Subject: Driverless forklift for our very narrow aisles

We run high-bay pallet stores and want a driverless forklift for very narrow aisles. Drivers are hard to find for the night shift, and the racks already stand. We expect to take 40 trucks a year.

The aisles are 1,750 mm wide between pallets. The truck must store and fetch pallets on both sides without turning round. It must also take pallets from the floor straight ahead at the aisle ends. Pallets are 800 x 1,200 and 1,000 x 1,200 mm, entered from the short side. The load is 1,200 kg with its centre 600 mm from the fork face, and the top beam needs a fork height of 10,500 mm. A full load should get there within 35 s.

With the forks down, the truck must pass a 5,600 mm doorway. Without a load, it must fit a parking bay 3,900 mm long. With its battery it may weigh 8,500 kg at most. The halls are dry, and the floors are level and ground flat.

It should travel at 2 m/s with the forks down. People walk at the aisle ends, so it must notice them by itself and stop within 2.5 m from full speed, laden, without losing the load.

It works two shifts. Our batteries are 48 V lead-acid, 775 Ah, to DIN 43531: 830 x 630 x 784 mm and 1,120 kg. The truck tops up at our charging stations, whose two brushes press on its right-hand side 360 and 540 mm above the floor. Charging must meet EN 62485-3. A battery must also be exchangeable without dismantling the truck. Forks must hang on an ISO 2328 class 2A carriage, so that we can swap them.

The builder is a steel fabrication shop that cuts, welds and machines. At this number it will not pay for press dies or steel moulds.

The designer's answer:

**What the aisle and the top beam ask for**

The load's centre can lie 1.5 m to one side of the truck's middle, 10.5 m up, on a truck that may be little wider than 1.5 m. That side moment sizes most of the steel. The other cases are the same load held straight ahead near the floor, and an emergency stop from 2 m/s.

**Turning the load instead of the truck**

A truck that turns into the rack needs an aisle at least as wide as its own length, about 3.5 m. Telescopic forks reach both sides but cannot pick up straight ahead. So the forks swivel through 180° on a boom that travels across the front.

The travel follows from the aisle. The swivel axis moves 680 mm to either side of the middle, 1,360 in all, and the fork face stands 220 in front of it. Reached out, the face is at 900, which is 25 past the aisle's edge at 875. Drawn back, a 1,200 deep pallet ends 740 from the middle. While it turns, the far corner of a 1,000 wide pallet sweeps a radius of 1,505 and comes to 825 from the middle, so 50 remain.

**Three nested rails under a 5.6 m door**

With one moving stage, each rail would rise 5,270. With 1,395 of overlap it would be 6,665 long, too tall for the door. Two moving stages of 3,430 each, and a carriage that climbs 3,680 inside the inner one, need rails of only 4,825.

The rails are 177.8 x 66.7 channels in S355. Rear posts and ties turn the fixed and middle stages into lattices. Two crossed stays tie the mast's top to the chassis.

**Rams that lift without buckling**

Two outer plungers push the middle stage, and chains carry the inner stage up as far again. The rams therefore feel the middle stage once and everything inside it twice: by estimated masses, 910 + 2 x 2,815 = 6,540 kg, or 64 kN. Two 55 mm plungers (4,750 mm²) need 135 bar for that, and the relief valve opens at 160.

Extended 3,474, a pinned 55 plunger buckles at 77 kN and carries 32. A 45 plunger would buckle at 35.

The central 75 mm plunger needs only a little over 90 bar, so the carriage rises first. At 190 mm/s the outer rams take 54 l/min. That is 12 kW of oil power at 135 bar, from a 15 kW pump motor.

**Keeping the boom upright**

A reached-out load and the fork carriage twist the boom with about 10.3 kN m. Its track rollers stand 74 apart and would see 140 kN each. Instead, one upright shaft carries two pinions in two racks 545 apart, and each tooth contact takes 19 kN. At module 5 and 44 wide that bends the tooth root at about 280 MPa, so racks and pinions are 42CrMo4. A single roller on a hardened bar carries the weight.

Moving 1,615 kg at 0.5 m/s² takes 0.8 kN plus friction. The gearmotor gives 190 N m / 0.045 m = 4.2 kN.

**Swivel and its lock**

With a 1,000 wide pallet, the laden forks have about 1,100 kg m² about the pivot. The 230 N m gearmotor and its 45:18 gears give 575 N m, enough to reach 30°/s in about a second. Two taper roller bearings 32912 carry the pivot pin.

An emergency stop at 1.3 m/s² puts 1,380 N m on the pivot, above the drive's 1,250 peak. A sprung 24 mm bolt therefore locks the gear for travel. At 80 mm radius it carries 17 kN, or 38 MPa in shear.

**Standing, steering, stopping**

Four load wheels run in two rocking bogies inside the legs, and one steered wheel drives at the rear. The battery sits 982 mm behind the load axle and gives 1,100 kg m, almost the 1,116 of a load held to the side 930 in front of it. Held straight ahead, the load gives 2,100, and the chassis with its steel ballast must hold the rest. Pads 12 mm above the floor catch the three-point chassis if it starts to tip.

The drive gives 600 N m at a 355 mm wheel, or 3.4 kN. Rolling at 2 % takes 1.7 kN. Turning the wheel on the spot, with some 30 kN on it and friction of 0.3, takes about 350 N m; the steering gives 448.

All brakes together give 60 x 20 / 0.1775 + 4 x 120 / 0.1 = 11.6 kN, or 1.3 m/s² on 8,800 kg. That would pitch a raised load, so a safety module releases brakes by fork height. High up, only the first step acts at once, at 0.26 m/s². The price is speed: 1 m/s up to 3,700 mm and 0.3 m/s above.

**Battery, oil and leads**

The stays stand in a crane's way, so the battery rolls out sideways on two roller tracks and finds its connector as it rolls home. The front wall's windows and the door's slots give about 1,470 cm² low down and as much around the battery's top; charging needs 1,430.

The tank holds 59 l, of which the rams take 24. Hose and head cable run over the chain sheaves, and an energy chain takes the cable on to the boom. At the sheaves a 20 mm cable bends to 89 mm radius, which is tight and calls for a reeling grade. Over rollers 7.5 diameters are usual, so larger sheaves or thinner cables are needed too.

Three laser scanners watch the floor. Motors, gearboxes, cylinders, bearings, chains, forks and electronics are bought, apart from a small input and output board.

**What forty a year allows**

Frames are laser- or flame-cut plate and sawn sections, welded; bearing seats are machined. Pins and hubs are turned. Track channels, the carrier bar and side-roller shims are screwed on, because they wear or need setting. The cowl and battery lid are vacuum-formed ABS, which asks for draft and an even wall. The screen bezel and lamp housings are printed.

**Building and servicing it**

Chassis, stages, carriage and boom are welded and painted first. Running gear, drive unit, hydraulics and electrical panel go into the chassis. The stages are nested on their rollers, and the mast is lowered on to its trunnion posts, bolted at the foot and stayed. The boom runs on from one end; then the racks are set to their pinions and dowelled.

For service, a hatch uncovers filler and filter. With a leg's nose off and the leg jacked, its bogie rolls out forward.

**Check against the brief**

- Aisle 1,750: met with the mast upright, missed at height. With the boom at one end, the head cable beside it reaches 802 from the middle, which leaves 73 there, and a turning pallet has 50. Steering error comes off both and is to be tested. At height we estimate a side lean of 15 in 1,000 with the load reached out, 72 mm over one stage. That leaves the cable 1 mm before the stages below add their lean, so the moving stages need stiffer braces, sized for the lean over the full height, at some cost in ram pressure. The lean is then to be tested.
- 1,200 kg to 10,500: missed, as the mast's worst corner may not last. The fork tops reach 10,605 empty. The lean lowers a load 1,500 from the middle by about 22 mm; with rails and outer rams 50 shorter the forks would stop at 10,505 and miss the beam by 17. Now 83 remain for the lean of the stages below, chain stretch and bending of the forks, and the laden height is to be tested. So is strength; the worst corner of the fixed stage is estimated at 250 MPa. Loads to either side in turn can swing this welded corner through 500, so it needs thicker plate, sized for fatigue.
- Top beam in 35 s: met by calculation, 10,540 / 380 = 27.7 s. The pressure margin is small and must be worked out anew with the braces.
- Both pallets, both sides and ahead: met; the lowered fork tops are at 65, and an EUR pallet's entry is 100 high.
- Doorway 5,600: met, 5,100.
- Bay 3,900: met, about 3,480 with the forks to the side.
- Mass 8,500: a first estimate was 6,700 kg, but adding up the assemblies gives about 7,600. Both pass, with 900 left for braces and plate; the first truck is to be weighed.
- 2 m/s with forks down: met by calculation, 11.26 rad/s x 0.1775 m = 2.0 m/s.
- Stop in 2.5 m: not shown. It takes 1.54 m of braking plus 0.4 m for a 0.2 s response, if the drive wheel grips; a load in front takes weight off it. The stop needs 8.4 kN and the load wheels give 4.8; if the drive wheel can't hold 3.6, they need stronger brakes. A pallet needs friction of 0.13 to stay on the forks. At its lowest it hides people ahead from the front scanner, so a travel height that clears the beam must be set. Stopping, detection and tilt stability are to be tested.
- Brush heights and fork carriage: met, with contacts at 360 and 540 and a plate 407 high with a drop of 76.
- Battery and its exchange: it fits and rolls out, but each battery must carry our half of the docking connector, which the buyer hasn't agreed to yet.
- EN 62485-3: the vent area is met; the air flow is to be tested.
- Two shifts: to be tested on site.
- Forty a year without dies or steel moulds: met.

The model below still lacks four changes, and each holds up its release:

1. Work out the whole lean and brace the stages.
2. Work out the corner's life and reinforce it.
3. Work out the drive wheel's grip and size the brakes to it.
4. Ease the head cable's bend.

design.py (build123d, millimetres) builds the pieces and their assembly, and ends with product, the parts list, where each made piece names the folder of its shop programs. Its other words: bodies: what moves as one, the first standing still; joins: how the copies of a body hold; joints: a tree, each at 0 in the pose drawn; flexible: thin and springy; stops: copies that meet at the end of a range; couples: gears, screws, belts and cables; rolls: how it runs on the floor; springs: their two ends; cables: drawn only; order: each copy with the way it comes from, and how far; show: about six seconds of the product at work; along: threaded on before the wire is fixed; carries: the load of its use; yearly: how many are made in a year; spec: the ratings, loads, sizes and flows of such a product; drives: what moves each axis; tools: tool points with their payload; unit: two parts of one bought reducer or screw; tolerances: datums, sizes and fits that matter, by piece. Part 1 of 7:

FILE: design.py
"""Driverless very narrow aisle turret truck: 1,200 kg to 10,500 mm in a 1,750 mm aisle.

x runs from the cabinet to the forks and is zero at the back of the mast's rear posts; y is across; z is up.
"""

import math
from collections import defaultdict
from functools import cache

from build123d import *


# Stock plate
T2, T3, T6, T8, T10, T13, T16, T19, T25, T32, T38, T51, T76, T102 = 1.9, 3.04, 6.35, 7.94, 9.53, 12.7, 15.88, 19.05, 25.4, 31.75, 38.1, 50.8, 76.2, 101.6
# Stock sections: width, height, wall
MAST_CHANNEL, TRACK_CHANNEL = (177.8, 66.675, 19.05), (95.25, 50.8, 12.7)
TRUNNION_POST, STRUT, REAR_POST, MIDDLE_POST = (120.65, 120.65, 9.525), (76.2, 88.9, 9.525), (76.2, 76.2, 6.35), (76.2, 101.6, 6.35)
REAR_TIE, SIDE_TIE, LIGHT_TUBE, HEAD_TUBE = (50.8, 88.9, 6.35), (50.8, 63.5, 6.35), (38.1, 38.1, 3.175), (101.6, 38.1, 6.35)
RAIL_BOX, UPRIGHT, TANK, SHAFT_TUBE, SPACER_TUBE = (95.25, 76.2, 6.35), (50.8, 114.3, 6.35), (241.3, 406.4, 4.763), (57.15, 3.175), (15.875, 3.175)
# ISO metric threads: pitch, clearance hole
PITCH = {3: 0.5, 4: 0.7, 5: 0.8, 6: 1, 8: 1.25, 10: 1.5, 12: 1.75, 16: 2, 20: 2.5, 22: 1.5, 23: 1, 30: 1.5}
WASHER_T, FORK_PLAY = 2, 0.3
CLEAR = {3: 3.4, 4: 4.5, 5: 5.5, 6: 6.6, 8: 9, 10: 11, 12: 13.5, 16: 17.5, 20: 22}

# Chassis
CLEARANCE = 35
FLOOR = CLEARANCE + T19
BASE_REAR, BASE_FRONT, BASE_HALF, BASE_ROUND = -1600, 680, 745, 440
BOX_REAR, BOX_FRONT, BOX_HALF, BOX_TOP, BULKHEAD_TOP = -965, -145, 460, 1180, 1270
BOX_INSIDE = BOX_HALF - T13
CAB_REAR, CAB_HALF, CAB_TOP = -1640, 400, 1240
CAB_INSIDE = CAB_HALF - T13
LEG_REAR, LEG_FRONT, LEG_HALF, LEG_TOP, LEG_ROUND = -680, 660, 700, 300, 40
DUCT_Y, DUCT_Z = 340, 110  # hoses and looms pass under the battery
# Cable ways and their rubber linings: length and width of the way, depth of the lining
GROMMETS = {"Duct grommet": (92, 92, 19), "Wall grommet": (70, 70, 12), "Leg grommet": (40, 40, 12), "Small grommet": (24, 24, 12), "Head grommet": (20, 20, 38), "Hose grip": (24, 24, 25),
            "Arm grommet": (34, 34, 38), "Deck grommet": (130, 50, 25), "Foot grommet": (80, 46, 38), "Tray grommet": (96, 30, 6)}
DUCT_D, WALL_WAY_D, LEG_WAY_D, SMALL_WAY_D, HEAD_WAY_D, GRIP_D, ARM_WAY_D, *_ = (size[0] for size in GROMMETS.values())
DECK_WAY, WEB_WAY = (-1545, 293), (120, 250)
TRUNNION_X, TRUNNION_Z, TRUNNION_D, TRUNNION_HALF = -85, 1374, 63.5, 562
POST_Y, POST_TOP, BLOCK_Y, BLOCK_SIZE, BLOCK_BOLTS = 527, 1330, 482, (132, 88), (48, 21)
STRUT_Y, STRUT_Z, FOOT_BOLT = 505, 370, 24
PAD_X, PAD_Y, LAMP_X, LAMP_SCREW, LEG_WIRE_X = (280, 590), 630, 480, 112, 450
SIDE_PLATE, SIDE_PLATE_X, SIDE_BOLT_Z = (265, 780), (-1165, -825), (250, 805)
FOOT_X, FOOT_Y, FOOT_SPAN, STEP_X = -1160, 615, 165, -855
FOOT_PAD, FOOT_GAP, FOOT_DRAW, FOOT_BOLT_L = (FOOT_SPAN + 60, 70), 12, 27, 90  # the pads stand 12 above the floor, and can be drawn up 10 as the drive tyre wears
LEDGE_Z, LEDGE_Y, LEDGE_X = 500, 357, (-1590, -1310, -1030)
DECK = LEDGE_Z + T25
BATTERY, BATTERY_X = (630, 830, 784), (BOX_REAR + T19 + BOX_FRONT - T13) / 2  # DIN 43531 A, 48 V 775 Ah
BALLAST, BATTERY_GUIDE_Z, BATTERY_STOP_Z, BATTERY_PLAY = (670, 580), 400, 700, 4
ROLLWAY, ROLLWAY_X, ROLLWAY_Z, ROLLWAY_SCREW_Y = (70, 880, 62), 200, FLOOR + T102 + STRUT[1], (-352, 0, 352)
BATTERY_WAY, BATTERY_DOOR_LAP, BATTERY_DOOR_SCREW_Z, KEYHOLE = (BATTERY[0] / 2 + 8, LEG_TOP, 1130), 28, (340, 745, 1150), (16, 18)  # the battery rolls out on the far side
LOCK_POCKET_Z, LOCK_TONGUE, LOCK_HALF, LOCK_TOP = 200, 120, 100, 420
# Air for charging, to EN 62485-3 at 5 A per 100 Ah: 1,430 cm2 low down and as much over the cells, in the front wall and the far door
WALL_VENT, WALL_VENT_PITCH, WALL_VENT_Z, DOOR_VENT, DOOR_VENT_X, DOOR_VENT_Z = (152, 128, 12), 174, (515, 1092), (130, 20), (75, 225), (460, 995)
LID_VENT_D, LID_VENT_UP, LID_VENT_PITCH = 12, 23, 30  # in the far end of each rib, just under its ceiling
LID_X, LID_RIB, LID_WALL, LID_SCREW = (-830, -695, -478, -262), 26, 4.6, (-200, 433)
BUMPER_Z, SCANNER_X, SCANNER_Y, SCANNER_SCREW, FRONT_SCANNER_X = 142, -1695, 490, 30, 632
BUMPER_BOLT_X, GUARD_SCREWS = (-1615, -1575), ((-1555, 290), (-1555, 345))
CHARGE_X, CHARGE_Z, CHARGE_BOX, CONTACT_Z, WINDOW_Z = -1450, 525, (278, 550, 110), (360, 540), 710
CONTACT_SCREWS, POST_X, POST_D, POST_PILOT, POST_L, LUG_X = [(x, 0) for x in (-55, 0, 55)], 27, 20, 16, 26, 50
PLUG, PLUG_AT, SIDE_STOP_AT, WALL_WIRE_AT = (160, 100, 58), (-1090, 905), (-1160, 1030), (-1280, 905)
BATTERY_WINDOW = -940, -700, 842, 957
DOCK_AT, DOCK, DOCK_FLANGE, DOCK_SCREW, DOCK_PIN = (-785, 900), (120, 80, 12), (130, 160, 8), (45, 70), (14, 42)  # the battery's connector docks as it rolls home

# Wheels and drive unit
DRIVE_X, WHEEL_D, WHEEL_W, WHEEL_BOLT_R = -1370, 355, 155, 62
AXLE_X, BOGIE_Y, BOGIE_Z, BOGIE_SPAN, BOGIE_W = 430, (BOX_HALF + LEG_HALF) / 2, 190, 220, 185
LOAD_WHEEL_D, LOAD_WHEEL_W, HUB_D, BRAKE_D, BRAKE_L, WHEEL_BRAKE_R = 200, 150, 150, 128, 42, 36
BRAKE_DOG = 60, 37.5  # radius and height of the tip of the set screw that drives the brake's ring
LEG_INSIDE, BOGIE_SHIM, SADDLE_HALF, SADDLE_KEEPER_H = (LEG_HALF - BOX_HALF) / 2 - T13, (50, 40.2), 55, 25
LEG_LIP_Z, NOSE_SCREW_Z, BOGIE_DROP = 225, (80, 200), 45  # a leg is open in front: jacked up 45, it lets its bogie roll out
PIN_D, PIN_HEAD, BEARING_D, WIDE_BEARING_W, RING_W, DISC_T = 40, 8, 80, 30.2, T3, T6  # ball bearings 3208
TIGHT, BEARING_TIGHT, RUBBER_TIGHT = 0.04, 0.015, 0.025  # interference of press fits, of turning outer rings, and of rubber as a share of its size
MODULE, BACKLASH, FACE, PINION_TEETH, RING_TEETH, SWIVEL_TEETH = 5, 0.4, 44.45, 18, 72, 45
KEY, KEY_DEPTH, KEY_TOP = (12, 8, 40), 5, 23.3  # DIN 6885 for a 40 shaft
SHAFT_D, SHAFT_COLLAR, SHAFT_BEARING_D, SHAFT_BEARING_W = 50, 60, 90, 23  # the traverse shaft, in spherical roller bearings 22210
LONG_KEY, LONG_KEY_DEPTH, LONG_KEY_TOP = (14, 9, 90), 5.5, 28.8  # DIN 6885 for a 50 shaft
PINION_HUB, LONG_PINION, BOGIE_BUSH = 74, 94, (44, 40)
RING_Z, RING_BOLT_R, MOTOR_BOLT_R, RING_BOLT_ANGLES = 436, 160, 125, (0, 30, 150, 180, 240, 300)
BEVEL_Y, HELICAL_RATIO, BEVEL_RATIO, MOTOR_H, BRAKE_BOLT_R = 140, 3.5, 5.7, 335, 72
STEER_Y = MODULE * (RING_TEETH + PINION_TEETH) / 2
GEARMOTOR_BOLT, PINION_SEAT, SUCTION_D, SUCTION_Z, SPIGOT_L = 36, 44, 42, 40, 30
PUMP_AT, PUMP_BOLT, TANK_AT, TANK_H, TANK_BOLT, VALVE_AT, VALVE_BOLT = (-1115, 228), 88, (-1097, -110), 640, (90, 218), (-1400, -250), 62
SUCTION_Y, BAFFLE_Y, BAFFLE_H, RETURN_AT, DRAIN_AT, GAUGE_Z = -50, 20, 220, (-70, 155), (0, -90), 80  # from the tank's middle
FILTER_AT, FILTER_SCREW, FILTER_H, FILTER_PORT_Z, DOWN_PIPE, DOWN_PIPE_ENDS = (-238, 155), 52, 165, (35, 125), (28.575, 1.588), (100, 30)  # the filter stands under the hatch, on an ear of the lid
NECK_AT, NECK, NECK_L, NECK_LEAN, DIPSTICK_L = (-78, 35), (50.8, 4.763), 185, 45, 330  # the filler leans toward the hatch
CENTRING = 200, 125, 110  # the slewing race's bore, the deck's hole and the motor's spigot

# Cabinet
DOOR_NOSE, DOOR_CORNER, DOOR_BOW, DOOR_Z, DOOR_TOP, DOOR_DIP, DOOR_FACET, DOOR_EDGE, PANEL_NOSE, RAIL_END = -1791, (-1734, 338), 1700, 203, 1095, 68, 83, 79, -1652, -1594
COVER_HALF = CAB_HALF + T19
HINGE_AT, HINGE_Z, HINGE_D, HINGE_L, DOOR_SWING = (-1660, 431), (400, 840), 16, 40, 110
LOCK_AT, LOCK_D, CAM_DEPTH, CAM_T, CAM_REACH = (14, -62), 14, 16, 4, 24
COVER_SCREW_X, COVER_SCREW_Z, SPACER_AT, HANDLE_Z, HANDLE_SCREW = -1608, (300, 620, 940), ((-1445, 870), (-1215, 1165)), 450, 125
COWL_WALL, COWL_TOP, COWL_KNEE, COWL_RIM_Z, COWL_RAKE, COWL_DRAFT = 2.9, 1395, 1085, 1000, 21, 3
COWL_NOSE, COWL_SHOULDER, COWL_BROW, COWL_TAIL = -1758, -1727, -1650, -1095
COWL_HALF, COWL_FACET, COWL_RIDGE, COWL_EDGE, BAND_Y = 418, 140, 328, 30, 367
HATCH_X, HATCH_D, HATCH_TABS = -1440, 400, (430, 170)
OPENING_X, OPENING_D, MAGNET, BRIDGE_X, BRIDGE_W, BRIDGE_SCREW_Z = -1425, 330, (20, 3), -1380, 340, 1205
KEY_PAD_AT, KEY_PAD, KEY_PITCH, AERIAL_AT, AERIAL_H = (-220, 1115), (82, 36, 3), 46, (-1190, 175), 140
STOP_X, RESET_X, BUTTON_HOLE, STRIP_ENDS, LAMP_HOUSING, LAMP_HOLES = -1335, -1400, 22.5, (-1455, -1272), (176, 92, 100), (-34, 30)
LAMP_WALL = 6
SCREEN_UP, SCREEN, BEZEL, BEZEL_SCREW = 148, (176, 140, 10), (256, 196, 16), (106, 50)
PANEL_X, PANEL_Z, PANEL_SCREW = -1560, (545, 1185), ((365, 835), (365, 1130))
# Units on the electrical panel, seen from the door: across, up, width, height, depth, sockets across and up
PANEL_UNITS = {"Traction inverter": (10, 690, 190, 220, 85, 4, 4), "Pump inverter": (-200, 690, 190, 220, 85, 4, 4), "Steering driver": (180, 660, 90, 130, 55, 2, 3),
               "Main fuse": (260, 940, 80, 110, 45, 2, 3), "Main contactor": (170, 930, 76, 120, 80, 2, 3), "Charging contactor": (340, 930, 60, 120, 60, 1, 3),
               "Precharge unit": (180, 798, 120, 50, 35, 3, 1), "Fuse block": (-30, 890, 80, 110, 45, 2, 3), "Converter": (290, 700, 80, 160, 50, 2, 4), "Sounder": (-340, 1030, 60, 60, 40, 1, 1),
               "Safety controller": (200, 1110, 210, 120, 60, 5, 3), "Safety module": (-340, 700, 76, 200, 50, 2, 5), "Navigation computer": (-20, 1070, 200, 160, 70, 5, 4),
               "Brake buffer": (-165, 1142, 70, 40, 70, 2, 1)}
SOCKET, SOCKET_PITCH, PANEL_WAYS = (20, 8), 40, ((70, 890), (-130, 890))
FAN, FAN_SCREW, FAN_AT = (92, 25), 41.25, (-270, 890)
BOARD, BOARD_HOLE, BOARD_AT, BOARD_PLUG_PITCH, STANDOFF_H = (100, 70, 1.6), (45, 30), (-240, 1060), 20, 10

# Mast
RAIL_X, RAIL_LENGTH, STAGE_STEP, FIXED_HALF = 355, 4825, 78, 440
MIDDLE_HALF, INNER_HALF, CARRIAGE_HALF = (FIXED_HALF - k * STAGE_STEP for k in (1, 2, 3))
FIXED_Z, MIDDLE_Z, INNER_Z = 106, 150, 210
FIXED_TOP, MIDDLE_TOP, INNER_TOP = (z + RAIL_LENGTH for z in (FIXED_Z, MIDDLE_Z, INNER_Z))
ROLLER_X = RAIL_X + MAST_CHANNEL[0] / 2
ROLLER_D, STUB_D, STUB_NECK, STAGE_ROLLERS, CARRIAGE_ROLLERS = 139, 55, 14, (45, 1180), (410, 1125)
STUB_PILOT, ROLLER_SHIM, SHIM_T, FACE_PLAY = (30, 19), (68, 55.2), 2, 2.5
SIDE_ROLLER, SIDE_ROLLER_Z, ROLLER_FRAME, ROLLER_FRAME_SCREW, ROLLER_PIN_L = (52, 20, 25), 180, (112, 104), (40, 34), 100  # yoke rollers NUTR 2052 in pairs
SIDE_ROLLER_UP = STAGE_STEP - MAST_CHANNEL[2] - FORK_PLAY - SIDE_ROLLER[0] / 2 - T2
ROLLER_WINDOW, ROLLER_PIN_HOLE = (2 * SIDE_ROLLER[2] + FORK_PLAY, 72, 9), 19.98
GUIDE_FRAME_Z, GUIDE_FRAME_SCREW, GUIDE_FRAME_LIFT = FIXED_TOP - 38, (40, 20), 150  # the side rollers in the top of the fixed rails
THRUST_D, THRUST_W, THRUST_COLLAR, THRUST_STUD, THRUST_X, THRUST_Z, THRUST_LUG_HALF = 90, 35, 35, 63, 446, (290, 1245), 48  # eccentric track roller NUKRE 90
THRUST_Y = INNER_HALF - MAST_CHANNEL[2] - THRUST_D / 2 - FORK_PLAY
FIXED_FOOT_X, INNER_FOOT_TOP = 255, 400
REAR_POST_Z, SHELF_Z, COLLAR_Z, REAR_TIE_Z, LIGHT_TIE_Z = 320, 1470, 3415, (370, 2425, 4425, 4640, FIXED_TOP - REAR_TIE[1] / 2), (1550, 3435)
REAR_POST_Y = FIXED_HALF - REAR_POST[1] / 2
COLLAR_LOBE, COLLAR_LEG, HEAD_HAUNCH, LUG_KNEE_X, WELD_GAP = (80, 300), (160, 380), (328, 168), 175, 1  # knees inside the fixed stage's corners
MIDDLE_POST_X, MIDDLE_POST_Y, MIDDLE_POST_Z, MIDDLE_TIE_Z = 208, 294, (180, 4690), (220, 370, 1455, 2210, 3120, 4040, 4650)
TIE_NECK, TIE_ROOT_X, CHAIN_EAR = (328, 364), 262, 19  # the ties pass between the inner stage's chain beam and the fixed head
BRACE, BRACE_BAR, BRACE_DIAGONAL, MIDDLE_BRACE_Z, INNER_BRACE_Z, MIDDLE_BAR_Z = (2 * INNER_HALF, 630), (100, 82), 56, (715, 1520, 2933, 4355), (850, 1715, 2715, 3615, 4595), (2245, 3985)
SHEAVE_D, SHEAVE_RIM, SHEAVE_W, CHAIN_GROOVE, HOSE_GROOVE, SHEAVE_Z, CHAIN_D = 160, 190, 66, (6, 38), (41.5, 62.5), 4820, 18
CHAIN_R = (SHEAVE_D + CHAIN_D) / 2
CHAIN_KEEPER_R, KEEPER_SCREW_X = CHAIN_R + CHAIN_D / 2 + 4, 25
ANCHOR_STUD, TAKE_UP, ANCHOR_PIN, GRIP_SLOT = 140, 50, 22, 20.5  # an anchor takes up 40, more than the two links by which a chain is shortened
CHAIN_SWITCH, CHAIN_SWITCH_OFF, CHAIN_SWITCH_SCREW, FEELER_D, FEELER_Z = (30, 44, 55), 44, 15, 18, 125
SENSOR, SENSOR_SCREW, STAGE_SENSOR_AT = (40, 19, 30), 13, (RAIL_X - 20, -330)  # inductive position sensors
CHAIN_Y, HOSE_Y = (MIDDLE_POST_Y + SHEAVE_W / 2 - sum(groove) / 2 for groove in (CHAIN_GROOVE, HOSE_GROOVE))
CHAIN_LUG_Z, CHAIN_BEAM_Z, FREE_LUG_Z, CARRIAGE_BAR_Z, HOSE_WAY, HOSE_D = 4425, 330, 1975, 335, (150, 262), 20
SIDE_RAM_X, SIDE_RAM_Y, SIDE_RAM_Z, SIDE_RAM_D, SIDE_ROD_D, SIDE_COLLAR_Z, STAGE_STROKE = 410, 510, 760, 84, 55, (875, 4830), 3430
FREE_RAM_X, FREE_RAM_Z, FREE_RAM_TOP, FREE_RAM_D, FREE_ROD_D, FREE_COLLAR_Z = 462, 278, 2560, 95, 75, 2430
CROSSHEAD_Z, CROSSHEAD_DROP, FREE_SHEAVE_Y, FREE_LIFT = 2660, 70, 98, (-30, 3650)
CLAMP_GAP, CLAMP_EAR, CLAMP_SCREW_OUT, PORT_L, SIDE_PORT_Z, FREE_PORT_Z, FREE_SEAT_HALF = 2, 28, 14, 20, 40, 122, 66
FREE_CHAIN_Y, FREE_HOSE_Y = (y - MIDDLE_POST_Y + FREE_SHEAVE_Y for y in (CHAIN_Y, HOSE_Y))
GUIDE_X, GUIDE_Z, SIDE_PLAY = 400, 5052, 0.55
YOKE_D, YOKE_BORE, YOKE_W = 72, 30, 29  # yoke roller NUTR 3072
HEAD_TUBE_AT = 260, 320, MIDDLE_TOP + T38 + HEAD_TUBE[1] / 2
STAY_Y, STAY_TOP, STAY_FOOT, STAY_PASS, STAY_TUBE, EYE_W, EYE_REACH, PLUG_L = 376, (-82, 4885), (-912, 1235), 42, (38.1, 4.763), 38, 75, 12
STAY_LUG, SPREADER_Z = 130, (4776, 4826)
LASER_X, LASER_Z, FRAME_X, FRAME_SCREW_Z, HOOP_R, LASER_SCREW = -1120, 2153, -931, (2105, 2270, 2340, 2410), 128, 38
FRAME_SCREW_Y, BASE_SCREW_R = 18, 85
FRAME_HALF = REAR_POST_Y + LIGHT_TUBE[0] / 2 + 7
ENCODER_AT, ENCODER, ENCODER_SCREW, WIRE_Y, WIRE_ARM_Z = (252, 588), (46, 190, 190), 60, 608, 865

# Traverse and swivel head
TRACK_X, TRACK_MID, TRACK_GAP, TRACK_HALF, UPRIGHT_Y = 595, 708, 231, 762, 390
TRACK_FACE = TRACK_GAP + T19
TRACK_ROLLER_X, TRACK_ROLLER_Y, TRACK_ROLLER_D, TRACK_STUB_D = TRACK_X + TRACK_CHANNEL[0] / 2, 37, 69.5, 35
RACK_X, RACK_TEETH, RACK_SCREWS, RACK_SCREW_PITCH, RACK_SCREW_IN = 695, 96, 13, 118, 15
TRACK_SCREWS, TRACK_SCREW_PITCH, TRACK_SCREW_OFF, CARRIER_BAR = 19, 82, 20, 31.75
CHEEK_Z, LOOM_BOX, LOOM_BOX_AT, LOOM_BOX_SCREW = (205, 1330), (86, 160, 85), (646, 320), (30, 68)
GLAND_D, GLAND_L, GLANDS_AT, LOOM_GRIP_AT = 40, 30, ((22, 62), (-10, 22)), (72, 690)  # M32 glands, across and up the box's near end
LINK, LINK_END, LINK_SCREW, LOOP_R, LOOP_X, LOOP_ENDS = (50, 35), 34, 17, 100, 636, (100, 17)  # energy chain: width and height, its end pieces, bend radius, and where its links end on carriage and boom
TROUGH, TROUGH_Y, LOOM_CLIPS = (62, 30), (-745, 150), ((940, 920), (1040, 920))
RAIL_STOP_SCREWS, RAIL_STOP_REACH = [(x, 12) for x in (-25, 25)], RAIL_BOX[1] / 2 + T19 + TRACK_CHANNEL[1] - 4
RAIL_BUFFER_T, SENSOR_GAP = 8, 7  # at each end of the traverse
RACK_LENGTH = RACK_TEETH * math.pi * MODULE
SHAFT_X = RACK_X + FACE - MODULE + MODULE * PINION_TEETH / 2
TRAVERSE, BOOM_HALF, BRACKET_GAP = 1360, 65, 312
# The carrier roller alone sets the boom's height. The track rollers' faces stand clear of the webs by more than both weldments stray, and shims bring the lower two back to 0.5
TRACK_FLOAT, TRACK_SHIM = 5, (45, 35.2, 4.5)
RACK_DOWEL, RACK_DOWEL_HOLE, RACK_DOWEL_Y = (14, 60), 13.98, 4.5 * RACK_SCREW_PITCH  # reamed through once the mesh is set and the boom stands plumb
BOOM_Y, BOOM_INSIDE, BRACKET_OUT = -TRAVERSE / 2, BOOM_HALF - T13, BRACKET_GAP + T38
BOOM_REAR, THROAT_X, CHIN_X, CHIN_Z, BOOM_TOP, ARM_Z = 748, 860, 1187, 765, 1175, (245, 580)
CARRIER_X, CARRIER_Z, CARRIER_PLATE_Z, CARRIER_SEAT = 725.5, TRACK_MID - TRACK_GAP + CARRIER_BAR + YOKE_D / 2, (512, 762), 44
WEB_X, BELLY_Z, SIDE_HOLES = 910, ARM_Z[0] + 60, ((1005, 905), (1157, 890))
PIVOT_X, PIVOT_D, NOSE = 1360, 60, 60
TAPER_D, TAPER_W, PIVOT_RING, GREASE_DEPTH, ARM_BOTTOM_X = 85, 17, (70, 6), 24, PIVOT_X - 70  # taper roller bearings 32912
PIVOT_SHIM = 19, 13.2
PIVOT_SEAT = PIVOT_D + 1, TAPER_D - 7, TAPER_D - 2 * BEARING_TIGHT
SWIVEL_MOTOR_X = PIVOT_X - MODULE * (SWIVEL_TEETH + PINION_TEETH) / 2
BOOM_RIB_X, NOSE_WEB_X, MOTOR_SOCKET_Z, M23 = SWIVEL_MOTOR_X - 165, PIVOT_X - 52, -250, (27, 60)  # a hand reaches the gearmotor's plug from under the arm
LOCK_R, LOCK_BOLT, LOCK_STROKE, LOCK_SCREW, SOLENOID, LOCK_ANGLES = 80, (24, 60), 20, 38, (50, 110, 14), (0, 90, 180)
LOCK_BOLT_D, LOCK_HOLE = LOCK_BOLT[0] - 0.06, LOCK_BOLT[0] + 0.2
GEAR_Z, ARM_WAY_X, PIVOT_SHAFT = ARM_Z[1] + PIVOT_RING[1], SWIVEL_MOTOR_X - 90, PIVOT_D - 0.03
LUG_Z, GEAR_BOLT_R, RIB_X, RIB_BACK, BUFFER_Z = (ARM_Z[0] - 45, GEAR_Z + FACE), 51, 112, 75, 415
HOOD_X, HOOD_Z, HOOD_SCREWS, TRAY_SCREW_X, CAMERA_X, HEAD_DRIVER_X, HEAD_BOARD_X = (756, 1405), (1005, 1125, 1450), ((800, 1147), (1060, 1147)), (870, 1030), 1322, (930, 1095), 1264
HOOD_BEND, TRAVERSE_BOLT, STOP_BOX, STOP_SCREW, FORK_STOP_AT, HORN_Z, TRAY_WAY_X, LUG_WAY = 4, 40, (64, 55), 23, (-215, -108), 1285, 1195, (70, -118)
FORK_FACE, FORK_Z, FORK_LENGTH, FORK_T, FORK_W, FORK_X, FORK_TIP, FORK_TAPER = 220, 95, 1100, 40, 100, 210, 60, 220
FORK_PLATE_HALF, FORK_PLATE_H, FORK_PLATE_UP, LIP, HOOK, HOOK_PLAY = 338, 407, 76, 13, 25, 1.6  # ISO 2328 class 2A
FORK_PLATE_Z, LIP_ANGLE = FORK_Z - FORK_T + FORK_PLATE_UP, 20  # the standard's drop runs from the blade's underside to the plate's lower edge
LIP_BEVEL = LIP * math.tan(math.radians(LIP_ANGLE))
FORK_GUARD_X, FORK_GUARD_SCREW_Z, FORK_GUARD_H, SENSOR_Z, NOTCH = 310, (195, 415), FORK_T - 4, 215, (13, 10)
FLAP, FLAP_TOP, FLAP_HINGE_Z, FLAP_HINGE_IN, FLAP_SWING, FLAP_CHEEK_X = (116, 440, FORK_T), 705, 680, 18, 2.5, 53
FLAP_STOP_Z, FLAP_SPRING_Z, FLAP_SENSOR_Z, FLAP_WAY_Z, FLAP_SPRING, SHOULDER = 470, 400, 325, 358, (20, 1.6, 8, 70), (8, 6)  # spring: outside, wire, coils, free length
CONDUIT_X, CONDUIT_Y, CONDUIT_Z = 80, FORK_T / 2 - FORK_FACE, (122, 300)

UP, DOWN, FORE, AFT, FAR, NEAR = (0, 0, 1), (0, 0, -1), (1, 0, 0), (-1, 0, 0), (0, 1, 0), (0, -1, 0)
SIDES = (-1, 1)
CUT = Mode.SUBTRACT
STOP_SCREWS = [(s * STOP_SCREW, s * STOP_SCREW) for s in SIDES]


# ==================================================================== features that many pieces share
def outline(*corners):
    """A sketch through corners (x, y), or (x, y, radius) where they are rounded."""
    with BuildSketch() as sketch:
        Polygon(*(c[:2] for c in corners), align=None)
        for x, y, radius in (c for c in corners if len(c) == 3):
            fillet(sketch.vertices().sort_by_distance((x, y, 0))[0], radius)
    return sketch.sketch


def rect(x0, x1, y0, y1, radius=0):
    return outline(*((x, y, radius) if radius else (x, y) for x, y in ((x0, y0), (x1, y0), (x1, y1), (x0, y1))))


def centred(width, height, radius=0):
    return rect(-width / 2, width / 2, -height / 2, height / 2, radius)


def slot(length, width):
    with BuildSketch() as sketch:
        SlotOverall(length, width) if length > width else Circle(width / 2)
    return sketch.sketch


def twinned(*corners):
    """Corners on the +y side, followed by their mirror images."""
    return (*corners, *((c[0], -c[1], *c[2:]) for c in reversed(corners) if c[1]))


def grid(x, y, at=(0, 0)):
    return [(at[0] + i * x, at[1] + j * y) for i in (SIDES if x else (0,)) for j in (SIDES if y else (0,))]


def polar(radius, angles, at=(0, 0)):
    return [(at[0] + radius * math.cos(math.radians(a)), at[1] + radius * math.sin(math.radians(a))) for a in angles]


def pad(sketch, z0, z1, mode=Mode.ADD):
    extrude(sketch.moved(Pos(0, 0, z0)), z1 - z0, dir=UP, mode=mode)


def window(sketch):
    pad(sketch, -200, 200, CUT)


def rod(d, start, end, mode=Mode.ADD):
    way = Vector(end) - Vector(start)
    add(Solid.make_cylinder(d / 2, way.length, Plane(start, z_dir=way)), mode=mode)


def holes(d, spots, z=(-200, 200)):
    add([Solid.make_cylinder(d / 2, z[1] - z[0], Plane((x, y, z[0]))) for x, y in spots], mode=CUT)


def spin(*profile, mode=Mode.ADD):
    """Revolves corners (radius, z) about Z."""
    revolve(outline(*profile).moved(Plane.XZ.location), Axis.Z, mode=mode)


def blind(d, mouth, way, depth):
    """A blind thread: the tap drill goes three pitches deeper and ends in its point."""
    core, drilled = round(d - PITCH[d] + 0.001, 1) / 2, depth + 3 * PITCH[d]
    section = outline((0, 0), (d / 2, 0), (d / 2, depth), (core, depth), (core, drilled), (0, drilled + 0.6 * core)).moved(Plane.XZ.location)
    add(Solid.revolve(section.face(), 360, Axis.Z).moved(Plane(mouth, z_dir=way).location), mode=CUT)


def countersunk(d, spots, top):
    """Seats for ISO 10642 heads."""
    with Locations(*((x, y, top) for x, y in spots)):
        CounterSinkHole(CLEAR[d] / 2, 1.13 * d, counter_sink_angle=90)


def taps(d, mouths, way, depth):
    """The tapped holes of a bought unit."""
    return [{"male": False, "d": d, "pitch": PITCH[d], "from": list(m), "to": list(Vector(m) + Vector(way) * depth)} for m in mouths]


def stud(d, start, end):
    return [{"male": True, "d": d, "pitch": PITCH[d], "from": list(start), "to": list(end)}]


def threads(listed):
    for t in listed:
        rod(t["d"], t["from"], t["to"], Mode.ADD if t["male"] else CUT)


def plate(thickness, sketch, *patterns):
    """A flat plate on z = 0; each pattern is (hole diameter, spots)."""
    with BuildPart() as part:
        pad(sketch, 0, thickness)
        for d, spots in patterns:
            holes(d, spots)
    return part.part


def corner_radius(section):
    return round(1.5 * section[2], 1)


def hollow(section, length):
    """A sawn length of rectangular hollow section along Z."""
    width, height, wall = section
    with BuildPart() as part:
        with BuildSketch():
            RectangleRounded(width, height, corner_radius(section))
            RectangleRounded(width - 2 * wall, height - 2 * wall, corner_radius(section) - wall, mode=CUT)
        extrude(amount=length)
    return part.part


def channel(section, length):
    """A sawn length of channel along Z: its back on y = 0, its flanges toward +y."""
    width, height, wall = section
    with BuildPart() as part:
        with BuildSketch():
            Rectangle(width, height, align=(Align.CENTER, Align.MIN))
            with Locations((0, wall)):
                Rectangle(width - 2 * wall, height, align=(Align.CENTER, Align.MIN), mode=CUT)
        extrude(amount=length)
    return part.part


def sleeve(d, bore, length, edge=0.5):
    """A turned ring along Z with broken edges; with edge=0, a sawn tube."""
    with BuildPart() as part:
        with BuildSketch():
            Circle(d / 2)
            Circle(bore / 2, mode=CUT)
        extrude(amount=length)
        if edge:
            chamfer(part.edges().filter_by(GeomType.CIRCLE), edge)
    return part.part


def folded(thickness, radius, *corners):
    """The section of a folded sheet: corners of its outer face, with the sheet to their left; radius inside the bends."""
    points = [Vector(*c) for c in corners]
    ways = [(b - a).normalized() for a, b in zip(points, points[1:])]
    lefts = [Vector(-w.Y, w.X) for w in ways]
    radii = radius if isinstance(radius, tuple) else (radius,) * (len(points) - 2)
    faces = []
    for depth in (0, thickness):
        at, edges = points[0] + lefts[0] * depth, []
        for k, inner in enumerate(radii):
            run = (inner + thickness * (ways[k].cross(ways[k + 1]).Z > 0)) * math.tan(math.radians(ways[k].get_angle(ways[k + 1])) / 2)
            a, b = points[k + 1] - ways[k] * run + lefts[k] * depth, points[k + 1] + ways[k + 1] * run + lefts[k + 1] * depth
            edges += [Edge.make_line(at, a), Edge.make_tangent_arc(a, ways[k], b)]
            at = b
        faces += [*edges, Edge.make_line(at, points[-1] + lefts[-1] * depth)]
    return Face(Wire([*faces, *(Edge.make_line(p, p + left * thickness) for p, left in ((points[0], lefts[0]), (points[-1], lefts[-1])))]))


def pan(length, width, depth, thickness, radius):
    """A sheet with four flanges folded down from z = 0, open at the corners."""
    for across, along, plane in ((width, length, Plane.YZ), (length, width, Plane.XZ)):
        section = folded(thickness, radius, (across / 2, -depth), (across / 2, 0), (-across / 2, 0), (-across / 2, -depth))
        extrude(section.moved(plane.location), along / 2 - radius - thickness - 1, both=True)
    pad(centred(length - 2 * (radius + thickness), width - 2 * (radius + thickness) - 2), -thickness, 0)


def involute(teeth):
    """Spur teeth of 20 degrees, the first on +X, with the root fillet that a hob's rounded corner leaves."""
    pitch, lean, corner = MODULE * teeth / 2, math.radians(20), 0.2 * MODULE
    depth, tip = 1.25 * MODULE - corner, pitch + MODULE
    flat = math.pi * MODULE / 4 + BACKLASH / 2 - depth * math.tan(lean) - corner / math.cos(lean)
    roll = lambda r: math.tan(a := math.acos(min(pitch * math.cos(lean) / r, 1))) - a
    root = []
    for a in map(math.radians, (90, 60, 45, 33, 25, 20)):
        x, y = (depth / math.sin(a) + corner) * math.cos(a), pitch - depth - corner * math.sin(a)
        root.append((math.hypot(x, y), math.pi / teeth - math.atan2(x, y) + (depth / math.tan(a) - flat) / pitch))
    radii = (root[-1][0] + (tip - root[-1][0]) * (i / 5) ** 1.5 for i in range(1, 6))
    flank = [root[-1], *((r, (math.pi * MODULE / 2 - BACKLASH) / 2 / pitch + roll(pitch) - roll(r)) for r in radii)]
    at, edges = lambda r, a: Vector(r * math.cos(a), r * math.sin(a)), []
    for mid in (2 * math.pi * k / teeth for k in range(teeth)):
        edges += [Edge.make_spline([at(r, mid + s * a) for r, a in curve]) for s in SIDES for curve in (root, flank)]
        for (r, a), about in ((flank[-1], 0), (root[0], math.pi / teeth)):
            edges.append(Edge.make_three_point_arc(*(at(r, mid + about + k * (a - about)) for k in (-1, 0, 1))))
    return Face(Wire(edges))


def key_seat(z, length=KEY[2], width=KEY[0], floor=PIN_D / 2 - KEY_DEPTH, s=1):
    """On the +X side of a shaft along Z, or with s = -1 on the other."""
    with BuildSketch(Plane.YZ.offset(s * floor)) as seat:
        with Locations((0, z)):
            SlotOverall(length, width, rotation=90)
    extrude(seat.sketch, s * width, mode=CUT)


def pin(d, length, head_d):
    """A headed pin along +Z from under its head, tapped M12 at its tip for the end disc."""
    with BuildPart() as part:
        spin((0, -PIN_HEAD), (head_d / 2 - 1, -PIN_HEAD), (head_d / 2, 1 - PIN_HEAD), (head_d / 2, 0), (d / 2, 0), (d / 2, length - 1), (d / 2 - 1, length), (0, length))
        blind(12, (0, 0, length), DOWN, 28)
    return part.part


# ==================================================================== standard parts
@cache
def make_cap_screw(d, length):
    """ISO 4762"""
    head, key = {3: (5.5, 2.5), 4: (7, 3), 5: (8.5, 4), 6: (10, 5), 8: (13, 6), 10: (16, 8), 12: (18, 10), 16: (24, 14)}[d]
    with BuildPart() as screw:
        spin((0, -length), (d / 2 - 0.1 * min(d, 6), -length), (d / 2, 0.1 * min(d, 6) - length), (d / 2, 0), (head / 2, 0), (head / 2, 0.9 * d), (head / 2 - 0.09 * d, d), (0, d))
        with BuildSketch(Plane.XY.offset(d)):
            RegularPolygon(key / 2, 6, major_radius=False)
        extrude(amount=-0.55 * d, mode=CUT)
    return screw.part


@cache
def make_button_screw(d, length):
    """ISO 7380"""
    head, key = {5: (9.5, 3), 6: (10.5, 4), 8: (14, 5)}[d]
    with BuildPart() as screw:
        spin((0, -length), (d / 2 - 0.6, -length), (d / 2, 0.6 - length), (d / 2, 0), (head / 2, 0), (head / 2, 0.08 * d), (0.45 * head, 0.22 * d), (0.24 * head, 0.55 * d), (0, 0.55 * d))
        with BuildSketch(Plane.XY.offset(0.55 * d)):
            RegularPolygon(key / 2, 6, major_radius=False)
        extrude(amount=-0.35 * d, mode=CUT)
    return screw.part


@cache
def make_washer_screw(d, length):
    """A button screw with a wide captive washer, for plastics."""
    with BuildPart() as screw:
        add(make_button_screw(d, length + WASHER_T).moved(Pos(0, 0, WASHER_T)))
        rod(3 * d, (0, 0, 0), (0, 0, WASHER_T))
    return screw.part


@cache
def make_tube_plug(section):
    with BuildPart() as plug:
        pad(centred(*section[:2], corner_radius(section)), 0, 3)
        pad(centred(section[0] - 2 * section[2] + 0.04, section[1] - 2 * section[2] + 0.04, corner_radius(section) - section[2]), -12, 0)
    return plug.part


@cache
def make_flat_screw(d, length):
    """ISO 10642"""
    with BuildPart() as screw:
        spin((0, -length), (d / 2 - 0.8, -length), (d / 2, 0.8 - length), (d / 2, -0.62 * d), (1.12 * d, 0), (0, 0))
        with BuildSketch():
            RegularPolygon(5 * d / 16, 6, major_radius=False)
        extrude(amount=-0.44 * d, mode=CUT)
    return screw.part


@cache
def make_set_screw(d, length):
    """ISO 4026"""
    with BuildPart() as screw:
        spin((0, -length), (d / 2 - 0.6, -length), (d / 2, 0.6 - length), (d / 2, 0), (0, 0))
        with BuildSketch():
            RegularPolygon(d / 4, 6, major_radius=False)
        extrude(amount=-0.66 * d, mode=CUT)
    return screw.part


def hexagon(d, height):
    flats = {6: 7, 8: 13, 12: 18, 16: 24, 20: 30, 30: 46}[d]
    with BuildSketch() as head:
        RegularPolygon(flats / 2, 6, major_radius=False)
    extrude(head.sketch, height)
    spin((0, 0), (flats / 2, 0), (0.58 * flats, 0.065 * flats), (0.58 * flats, height - 0.065 * flats), (flats / 2, height), (0, height), mode=Mode.INTERSECT)


@cache
def make_bolt(d, length):
    """ISO 4017"""
    with BuildPart() as bolt:
        hexagon(d, 0.625 * d)
        spin((0, -length), (d / 2 - 0.6, -length), (d / 2, 0.6 - length), (d / 2, 0), (0, 0))
    return bolt.part


@cache
def make_nut(d):
    """ISO 4032"""
    with BuildPart() as nut:
        hexagon(d, {8: 6.8, 12: 10.8, 20: 18}[d])
        holes(d, [(0, 0)])
    return nut.part


@cache
def make_thin_nut(d):
    """ISO 4035"""
    with BuildPart() as nut:
        hexagon(d, d / 2)
        holes(d, [(0, 0)])
    return nut.part


@cache
def make_washer(d):
    """ISO 7089"""
    return plate(d / 5, Circle(d), (1.05 * d, [(0, 0)]))


@cache
def make_shim(d, bore, thickness=SHIM_T):
    """A pack of DIN 988 rings, from none to twice this in steps of 0.25, chosen to suit the frames as welded; drawn as one ring"""
    return plate(thickness, Circle(d / 2), (bore, [(0, 0)]))


SENSOR_SCREWS = grid(SENSOR_SCREW, 0)


@cache
def make_position_sensor():
    with BuildPart() as sensor:
        pad(centred(*SENSOR[:2], 3), 0, SENSOR[2])
        holes(CLEAR[5], SENSOR_SCREWS)
        holes(9.5, SENSOR_SCREWS, (SENSOR[2] - 10, SENSOR[2]))
    return sensor.part


@cache
def make_key(size=KEY, floor=PIN_D / 2 - KEY_DEPTH):
    width, height, length = size
    with BuildPart() as key:
        with BuildSketch(Plane.YZ.offset(floor)):
            SlotOverall(length - 0.1, width, rotation=90)
        extrude(amount=height)
    return key.part


@cache
def make_grommet(name):
    """Lines a cable way; it is pushed in up to its flange on z = 0."""
    length, width, depth = GROMMETS[name]
    with BuildPart() as grommet:
        for grow, z0, z1, mode in ((RUBBER_TIGHT * (length + width) / 2, -depth, 0, Mode.ADD), (4, 0, 2, Mode.ADD), (-4, -depth, 2, CUT)):
            pad(slot(length + grow, width + grow), z0, z1, mode)
    return grommet.part


NIPPLE_STUD = stud(6, (0, 0, 0), (0, 0, -6))


@cache
def make_grease_nipple():
    with BuildPart() as nipple:
        hexagon(6, 3)
        spin((0, 3), (2.4, 3), (2.4, 5.5), (3.25, 7), (3.25, 8), (1.8, 10), (0, 10))
        threads(NIPPLE_STUD)
    return nipple.part


@cache
def make_yoke_roller(d=YOKE_D, hole=YOKE_BORE, width=YOKE_W):
    """Its cylindrical tyre turns on rollers round the inner ring; drawn as one piece"""
    bore, tyre, washer = hole / 2, d / 2, round(0.3 * d)
    with BuildPart() as roller:
        spin((bore + 0.5, 0), (washer, 0), (washer, 0.5), (tyre, 0.5, 1), (tyre, width - 0.5, 1), (washer, width - 0.5), (washer, width), (bore + 0.5, width), (bore, width - 0.5), (bore, 0.5))
    return roller.part


@cache
def make_dowel(d, length):
    """ISO 8734, m6"""
    r = (d + BEARING_TIGHT) / 2
    with BuildPart() as dowel:
        spin((0, -length), (r - 0.6, -length), (r, 2 - length), (r, -2), (r - 0.6, 0), (0, 0))
    return dowel.part


@cache
def make_circlip():
    """DIN 471 30 x 1.5"""
    with BuildPart() as clip:
        add(plate(1.5, slot(37, 37), (28.6, [(0, 0)])))
        window(rect(10, 20, -2, 2))
    return clip.part


@cache
def make_inner_ring(bore, d, width):
    r, mid = bore / 2, (bore + d) / 4
    with BuildPart() as ring:
        spin((r, 0.6), (r + 0.6, 0), (mid - 3.5, 0), (mid - 3.5, 6), (mid, 6), (mid, width - 6), (mid - 3.5, width - 6), (mid - 3.5, width), (r + 0.6, width), (r, width - 0.6))
    return ring.part


@cache
def make_outer_ring(bore, d, width):
    r, mid = d / 2, (bore + d) / 4 + 0.05
    with BuildPart() as ring:
        spin((mid - 3.5, 0.3), (r - 6, 0.3), (r - 6, 0), (r - 1, 0), (r, 1), (r, width - 1), (r - 1, width), (r - 6, width), (r - 6, width - 0.3),
             (mid - 3.5, width - 0.3), (mid - 3.5, width - 5.95), (mid, width - 5.95), (mid, 5.95), (mid - 3.5, 5.95))
    return ring.part


# ==================================================================== chassis
@cache
def make_base_plate():
    with BuildPart() as base:
        pad(outline(*twinned((BASE_FRONT, BASE_HALF, 15), (BASE_REAR, BASE_HALF, BASE_ROUND))), 0, T19)
        holes(WHEEL_D + 15, [(DRIVE_X, 0)])
        for s in SIDES:
            window(rect(AXLE_X - (BOGIE_SPAN + LOAD_WHEEL_D) / 2 - 6, BASE_FRONT + 20, s * BOGIE_Y - LEG_INSIDE + 0.8, s * BOGIE_Y + LEG_INSIDE - 0.8, 12))
        holes(CLEAR[20], [spot for s in SIDES for spot in grid(FOOT_SPAN / 2, 0, (FOOT_X, s * FOOT_Y))])
        holes(CLEAR[12], [spot for s in SIDES for spot in grid(FOOT_DRAW, 0, (FOOT_X, s * FOOT_Y))])
        holes(CLEAR[8], [(x, s * y) for s in SIDES for x, y in GUARD_SCREWS])
        holes(CLEAR[6], grid(0, SCANNER_SCREW, (FRONT_SCANNER_X, 0)))
    return base.part


BATTERY_DOOR_SCREWS = [(BATTERY_X + s * (BATTERY_WAY[0] + BATTERY_DOOR_LAP / 2), z) for s in SIDES for z in BATTERY_DOOR_SCREW_Z]


@cache
def make_battery_wall(s):
    with BuildPart() as wall:
        pad(outline((BOX_REAR, FLOOR), (BOX_FRONT, FLOOR), (BOX_FRONT, BOX_TOP), (-860, BOX_TOP), (-860, 1240, 40), (BOX_REAR, 1240, 40)), 0, T13)
        holes(25, [(-908, 1195)])  # lifting eye
        if s < 0:
            window(rect(*BATTERY_WINDOW, 10))
            holes(6, grid(*DOCK_SCREW, DOCK_AT))
            holes(CLEAR[16], [(SIDE_PLATE_X[1], z) for z in SIDE_BOLT_Z])
        else:
            window(rect(BATTERY_X - BATTERY_WAY[0], BATTERY_X + BATTERY_WAY[0], *BATTERY_WAY[1:], 10))
            holes(8, BATTERY_DOOR_SCREWS)
    return wall.part


@cache
def make_battery_door():
    """Hangs by keyholes on its six screws, which are only slackened."""
    half, (eye, drop) = BATTERY_WAY[0] + BATTERY_DOOR_LAP, KEYHOLE
    with BuildPart() as door:
        pad(rect(BATTERY_X - half, BATTERY_X + half, LEG_TOP + 2, BOX_TOP - 8, 12), 0, T3)
        for x, z in BATTERY_DOOR_SCREWS:
            window(slot(drop + CLEAR[8], CLEAR[8]).moved(Pos(x, z - drop / 2) * Rot(0, 0, 90)))
            holes(eye, [(x, z - drop)])
        for s in SIDES:
            window(slot(120, 36).moved(Pos(BATTERY_X + s * 200, 900)))  # hand holds
        with BuildSketch():
            with Locations(*((BATTERY_X + s * x, z + 30 * k) for s in SIDES for x in DOOR_VENT_X for z in DOOR_VENT_Z for k in range(5))):
                SlotOverall(*DOOR_VENT)
        extrude(amount=T3, mode=CUT)
    return door.part


@cache
def make_battery_lock():
    """Dropped into its pocket, it stands across the battery's way whether the door is on or off."""
    shoulder, tongue = LOCK_POCKET_Z + T38, LOCK_TONGUE / 2
    corners = ((LOCK_HALF, LOCK_TOP, 25), (LOCK_HALF, shoulder, 3), (tongue, shoulder), (tongue, LOCK_POCKET_Z), (tongue - 6, LOCK_POCKET_Z - 10))
    with BuildPart() as lock:
        pad(outline(*corners, *((-c[0], *c[1:]) for c in reversed(corners))), 0, T25)
        window(slot(120, 36).moved(Pos(0, LOCK_TOP - 38)))  # hand hold
    return lock.part


@cache
def make_lock_pocket():
    return plate(T38, outline(*twinned((-T25 - 1.5, LOCK_TONGUE / 2 + 1), (0, LOCK_TONGUE / 2 + 1), (0, LOCK_HALF - 8), (-T25 - 24, LOCK_HALF - 8, 15))))


@cache
def make_bulkhead():
    return plate(T19, outline((-BOX_INSIDE, FLOOR), (BOX_INSIDE, FLOOR), (BOX_INSIDE, BULKHEAD_TOP, 25), (-BOX_INSIDE, BULKHEAD_TOP, 25)), (DUCT_D, grid(DUCT_Y, 0, (0, DUCT_Z))))

@cache
def make_front_wall():
    with BuildPart() as wall:
        pad(rect(-BOX_INSIDE, BOX_INSIDE, FLOOR, BOX_TOP), 0, T13)
        holes(DUCT_D, grid(DUCT_Y, 0, (0, DUCT_Z)))
        with BuildSketch():
            with Locations(*((WALL_VENT_PITCH * k, z) for k in range(-2, 3) for z in WALL_VENT_Z)):
                RectangleRounded(*WALL_VENT)
        extrude(amount=T13, mode=CUT)
    return wall.part


SMALL_WAYS = [SIDE_STOP_AT, (CHARGE_X, WINDOW_Z), *((CHARGE_X + LUG_X, z) for z in CONTACT_Z)]


@cache
def make_cabinet_wall():
    with BuildPart() as wall:
        pad(outline((-1570, FLOOR), (BOX_REAR, FLOOR), (BOX_REAR, CAB_TOP), (CAB_REAR, CAB_TOP, 20), (CAB_REAR, BUMPER_Z - 10), (-1570, BUMPER_Z - 10)), 0, T13)
        holes(CLEAR[16], [(SIDE_PLATE_X[0], z) for z in SIDE_BOLT_Z])
        holes(CLEAR[12], [(x, BUMPER_Z + T51 / 2) for x in BUMPER_BOLT_X])
        holes(6, [*SPACER_AT, *grid(BRIDGE_W / 2 - 30, 0, (BRIDGE_X, BRIDGE_SCREW_Z)), *grid(0, 20, PLUG_AT)])
        holes(5, [(SIDE_STOP_AT[0] + s * STOP_SCREW, SIDE_STOP_AT[1] + s * STOP_SCREW) for s in SIDES])
        holes(WALL_WAY_D, [WALL_WIRE_AT])  # cable ways
        holes(SMALL_WAY_D, SMALL_WAYS)
    return wall.part


@cache
def make_anchor_plate():
    return plate(T19, rect(BOX_REAR + T19, LID_X[0] - 5, -BOX_INSIDE, BOX_INSIDE))


@cache
def make_stay_foot():
    return plate(T16, outline((BOX_REAR + T19, BOX_TOP), (LID_X[0] - 5, BOX_TOP), (LID_X[0] - 5, BULKHEAD_TOP, 30), (BOX_REAR + T19, BULKHEAD_TOP)), (20.5, [(STAY_FOOT[0] + x, STAY_FOOT[1]) for x in (0, STAY_PASS)]))


@cache
def make_lid_tab():
    return plate(T13, centred(50, 2 * (BOX_INSIDE - LID_SCREW[1])), (6, [(0, 0)]))


@cache
def make_battery_stop():
    return plate(T25, centred(400, 60, 6))


@cache
def make_battery_guide():
    reach = BOX_FRONT - T13 - BATTERY_X - BATTERY[0] / 2 - BATTERY_PLAY
    return plate(T25, outline(*twinned((0, 400), (reach - 20, 400), (reach, 320))))


@cache
def make_battery_bearer():
    with BuildPart() as bearer:
        add(hollow(STRUT, 2 * BOX_INSIDE))
        for y in ROLLWAY_SCREW_Y:
            rod(8, (0, -STRUT[1] / 2, BOX_INSIDE + y), (0, 0, BOX_INSIDE + y), CUT)
    return bearer.part


@cache
def make_battery_rollway():
    """Ten steel rollers in a channel; drawn as one piece"""
    width, length, height = ROLLWAY
    with BuildPart() as rollway:
        pad(centred(width, length), 0, 50)
        pad(centred(width - 10, length), 5, 50, CUT)
        holes(CLEAR[8], [(0, y) for y in ROLLWAY_SCREW_Y])
        for y in ((k - 4.5) * length / 10 for k in range(10)):
            rod(50, (7 - width / 2, y, height - 25), (width / 2 - 7, y, height - 25))
            rod(12, (2 - width / 2, y, height - 25), (width / 2 - 2, y, height - 25))
    return rollway.part


@cache
def make_drive_ledge():
    return plate(T25, rect(LEDGE_X[0] - 30, LEDGE_X[-1] + 30, LEDGE_Y - CAB_INSIDE, CAB_INSIDE - LEDGE_Y), (16, [(x, 0) for x in LEDGE_X]))


@cache
def make_panel_tab():
    return plate(T13, centred(2 * (CAB_INSIDE - PANEL_SCREW[0][0]), 60), (6, [(0, 0)]))


@cache
def make_cover_rail():
    return plate(T19, rect(2 * COVER_SCREW_X - RAIL_END, RAIL_END, DOOR_Z + 20, COWL_RIM_Z - 10), (6, [(COVER_SCREW_X, z) for z in COVER_SCREW_Z]))


def leg_plate(rear):
    """A side of a leg, tapped in its front edge for the nose."""
    pad(outline((rear, FLOOR), (LEG_FRONT - T13, FLOOR), (LEG_FRONT - T13, LEG_TOP - T13, LEG_ROUND - T13 + 1), (rear, LEG_TOP - T13)), 0, T13)
    for z in NOSE_SCREW_Z:
        blind(6, (LEG_FRONT - T13, z, T13 / 2), AFT, 15)


@cache
def make_leg_side():
    with BuildPart() as outer:
        leg_plate(LEG_REAR)
    return outer.part


@cache
def make_leg_web():
    with BuildPart() as web:
        leg_plate(BOX_FRONT)
        holes(LEG_WAY_D, [WEB_WAY])
    return web.part


NOSE_SCREWS = [(s * (LEG_INSIDE + T13 / 2), z) for s in SIDES for z in NOSE_SCREW_Z]


@cache
def make_leg_nose():
    """Closes the leg's front, and carries the two keepers that reach under the bogie's pin."""
    return plate(T6, rect(-LEG_INSIDE - T13, LEG_INSIDE + T13, FLOOR + 1, LEG_LIP_Z - 2, 3), (CLEAR[6], NOSE_SCREWS))


@cache
def make_leg_rib():
    """Closes the leg's rear end, and stands under the trunnion post."""
    return plate(T13, rect(0, LEG_HALF - T13 - BOX_HALF, FLOOR, LEG_TOP - T13))


@cache
def make_bogie_boss():
    """A saddle, open below, that stands on the bogie's pin: with the leg's nose off, the whole bogie rolls out of the jacked leg."""
    r, foot = PIN_D / 2 + 0.2, 0.5 - PIN_D / 2
    with BuildPart() as saddle:
        pad(outline((-SADDLE_HALF, foot), (SADDLE_HALF, foot), (SADDLE_HALF, SADDLE_HALF, 10), (-SADDLE_HALF, SADDLE_HALF, 10)), 0, T13)
        window(slot(4 * r, 2 * r).moved(Pos(0, PIN_D / 2 - 2 * r) * Rot(0, 0, 90)))
    return saddle.part


@cache
def make_bogie_keeper():
    """Keeps the bogie in its saddles when the leg is lifted."""
    top = -PIN_D / 2
    return plate(T10, outline((-35, top - SADDLE_KEEPER_H, 3), (LEG_FRONT - T13 - AXLE_X, top - SADDLE_KEEPER_H), (LEG_FRONT - T13 - AXLE_X, top), (-15, top), (-35, top - 8, 3)))


@cache
def make_leg_top(s):
    with BuildPart() as top:
        section = folded(T13, LEG_ROUND - T13, (LEG_FRONT, LEG_LIP_Z), (LEG_FRONT, LEG_TOP), (LEG_REAR, LEG_TOP))
        extrude(section.moved(Plane.XZ.location), (LEG_HALF - BOX_HALF) / 2, both=True)
        holes(LEG_WAY_D, [(LEG_WIRE_X, s * (PAD_Y - (LEG_HALF + BOX_HALF) / 2))], (LEG_TOP - 20, LEG_TOP))  # cable way under the pad
    return top.part


@cache
def make_leg_pad():
    return plate(T38, rect(*PAD_X, -64, 64, 6), (6, grid(LAMP_SCREW - 12, 0, (LAMP_X, 0))), (LEG_WAY_D + 8, [(LEG_WIRE_X, 0)]))


@cache
def make_trunnion_post():
    return hollow(TRUNNION_POST, POST_TOP - T25 - LEG_TOP)


@cache
def make_post_cap():
    return plate(T25, rect(-76, 76, BLOCK_Y + T76 / 2 - TRUNNION_POST[1] / 2 - POST_Y + 7, TRUNNION_POST[1] / 2 + 8, 8), (16, grid(*BLOCK_BOLTS, (0, BLOCK_Y + T76 / 2 - POST_Y))))


@cache
def make_strut():
    return hollow(STRUT, RAIL_X - T25 - TRUNNION_X - TRUNNION_POST[0] / 2)


@cache
def make_strut_end():
    return plate(T25, centred(STRUT[0] + 16, 2 * (STRUT_Z - LEG_TOP)), (16, grid(0, FOOT_BOLT)))


@cache
def make_step():
    with BuildPart() as step:
        section = folded(T6, 11, (LEG_HALF - FOOT_Y, 0), (LEG_HALF - FOOT_Y, 56), (FOOT_Y - LEG_HALF, 56), (FOOT_Y - LEG_HALF, 0))
        extrude(section.moved(Plane.YZ.location), 165, both=True)
        for s in SIDES:
            window(centred(130, 18, 8).moved(Pos(0, s * 45)))
    return step.part


@cache
def make_foot_block():
    return plate(T32, centred(FOOT_SPAN + 100, 150, 20), (20, grid(FOOT_SPAN / 2, 0)), (CLEAR[12], grid(FOOT_DRAW, 0)))


@cache
def make_foot_link():
    """Bright washer plate under the lock nuts of the two bolts that set an anti-tip pad, and the nuts of the two screws that draw it up against them."""
    with BuildPart() as link:
        with BuildSketch():
            Rectangle(FOOT_SPAN, 32)
            with Locations(*grid(FOOT_SPAN / 2, 0)):
                Circle(26)
                Circle(CLEAR[20] / 2, mode=CUT)
            with Locations(*grid(FOOT_DRAW, 0)):
                Circle(CLEAR[12] / 2, mode=CUT)
        extrude(amount=T8)
    return link.part


@cache
def make_foot_pad():
    """Meets the floor only if the three-point chassis starts to tip. Drawn with its sole upward."""
    with BuildPart() as sole:
        pad(slot(*FOOT_PAD), 0, T13)
        countersunk(12, grid(FOOT_DRAW, 0), T13)
    return sole.part


@cache
def make_side_plate():
    with BuildPart() as weight:
        pad(rect(-SIDE_PLATE[0] / 2, SIDE_PLATE[0] / 2, FLOOR, FLOOR + SIDE_PLATE[1], 4), 0, T51)
        holes(16, [(0, SIDE_BOLT_Z[1])])
        blind(16, (0, SIDE_BOLT_Z[0], 0), UP, 35)
    return weight.part


@cache
def make_side_packer():
    return plate(T51, rect(-SIDE_PLATE[0] / 2, SIDE_PLATE[0] / 2, FLOOR, FLOOR + SIDE_PLATE[1], 4), (CLEAR[16], [(0, z) for z in SIDE_BOLT_Z]))


@cache
def make_ballast():
    return plate(T102, centred(*BALLAST, 20))


def scanner_lobes(radius):
    with Locations(*grid(0, SCANNER_Y, (SCANNER_X, 0))):
        Circle(radius)


@cache
def make_bumper():
    with BuildPart() as bumper:
        with BuildSketch():
            add(outline(*twinned((SCANNER_X + 35, CAB_HALF, 5), (BUMPER_BOLT_X[1] + 20, CAB_HALF), (BUMPER_BOLT_X[1] + 20, CAB_HALF + 45), (SCANNER_X + 35, SCANNER_Y + 45), (SCANNER_X - 60, SCANNER_Y), (DOOR_NOSE + 8, 0, 1500))))
            scanner_lobes(68)
        extrude(amount=T51)
        holes(CLEAR[6], [spot for s in SIDES for spot in grid(0, SCANNER_SCREW, (SCANNER_X, s * SCANNER_Y))])
        for s in SIDES:
            for x in BUMPER_BOLT_X:
                blind(12, (x, s * CAB_HALF, T51 / 2), (0, s, 0), 26)
    return bumper.part


@cache
def make_scanner_guard():
    with BuildPart() as guard:
        with BuildSketch():
            add(outline(*twinned((-1722, 380, 20), (-1660, 380, 20), (-1600, 265), (-1530, 265, 10), (-1530, 375, 10), (-1600, 400), (SCANNER_X + 30, SCANNER_Y), (-1755, SCANNER_Y))))
            scanner_lobes(66)
        extrude(amount=T10)
        holes(8, [(x, s * y) for s in SIDES for x, y in GUARD_SCREWS])
    return guard.part


SCANNER_TAPS = taps(6, [(x, y, 0) for x, y in grid(0, SCANNER_SCREW)], UP, 14)


@cache
def make_scanner():
    with BuildPart() as scanner:
        spin((0, 0), (47, 0), (47, 36), (38, 40), (44, 72), (46, 72), (46, 92), (42, 96), (0, 96))
        threads(SCANNER_TAPS)
    return scanner.part


@cache
def make_charging_box():
    with BuildPart() as box:
        pan(*CHARGE_BOX, T6, 9)
        for z in CONTACT_Z:
            pad(centred(150, 70, 10).moved(Pos(0, z - CHARGE_Z)), -T6, 0, CUT)
            holes(6, grid(108, 65, (0, z - CHARGE_Z)), (-T6, 0))
        holes(6, grid(108, 0, (0, WINDOW_Z - CHARGE_Z)), (-T6, 0))
        holes(20, [(0, WINDOW_Z - CHARGE_Z)], (-T6, 0))
    return box.part


@cache
def make_contact_insulator():
    return plate(T10, centred(246, 172, 6), (CLEAR[6], grid(108, 65)), (CLEAR[8], CONTACT_SCREWS), (POST_D + 1, [(POST_X, 0)]))
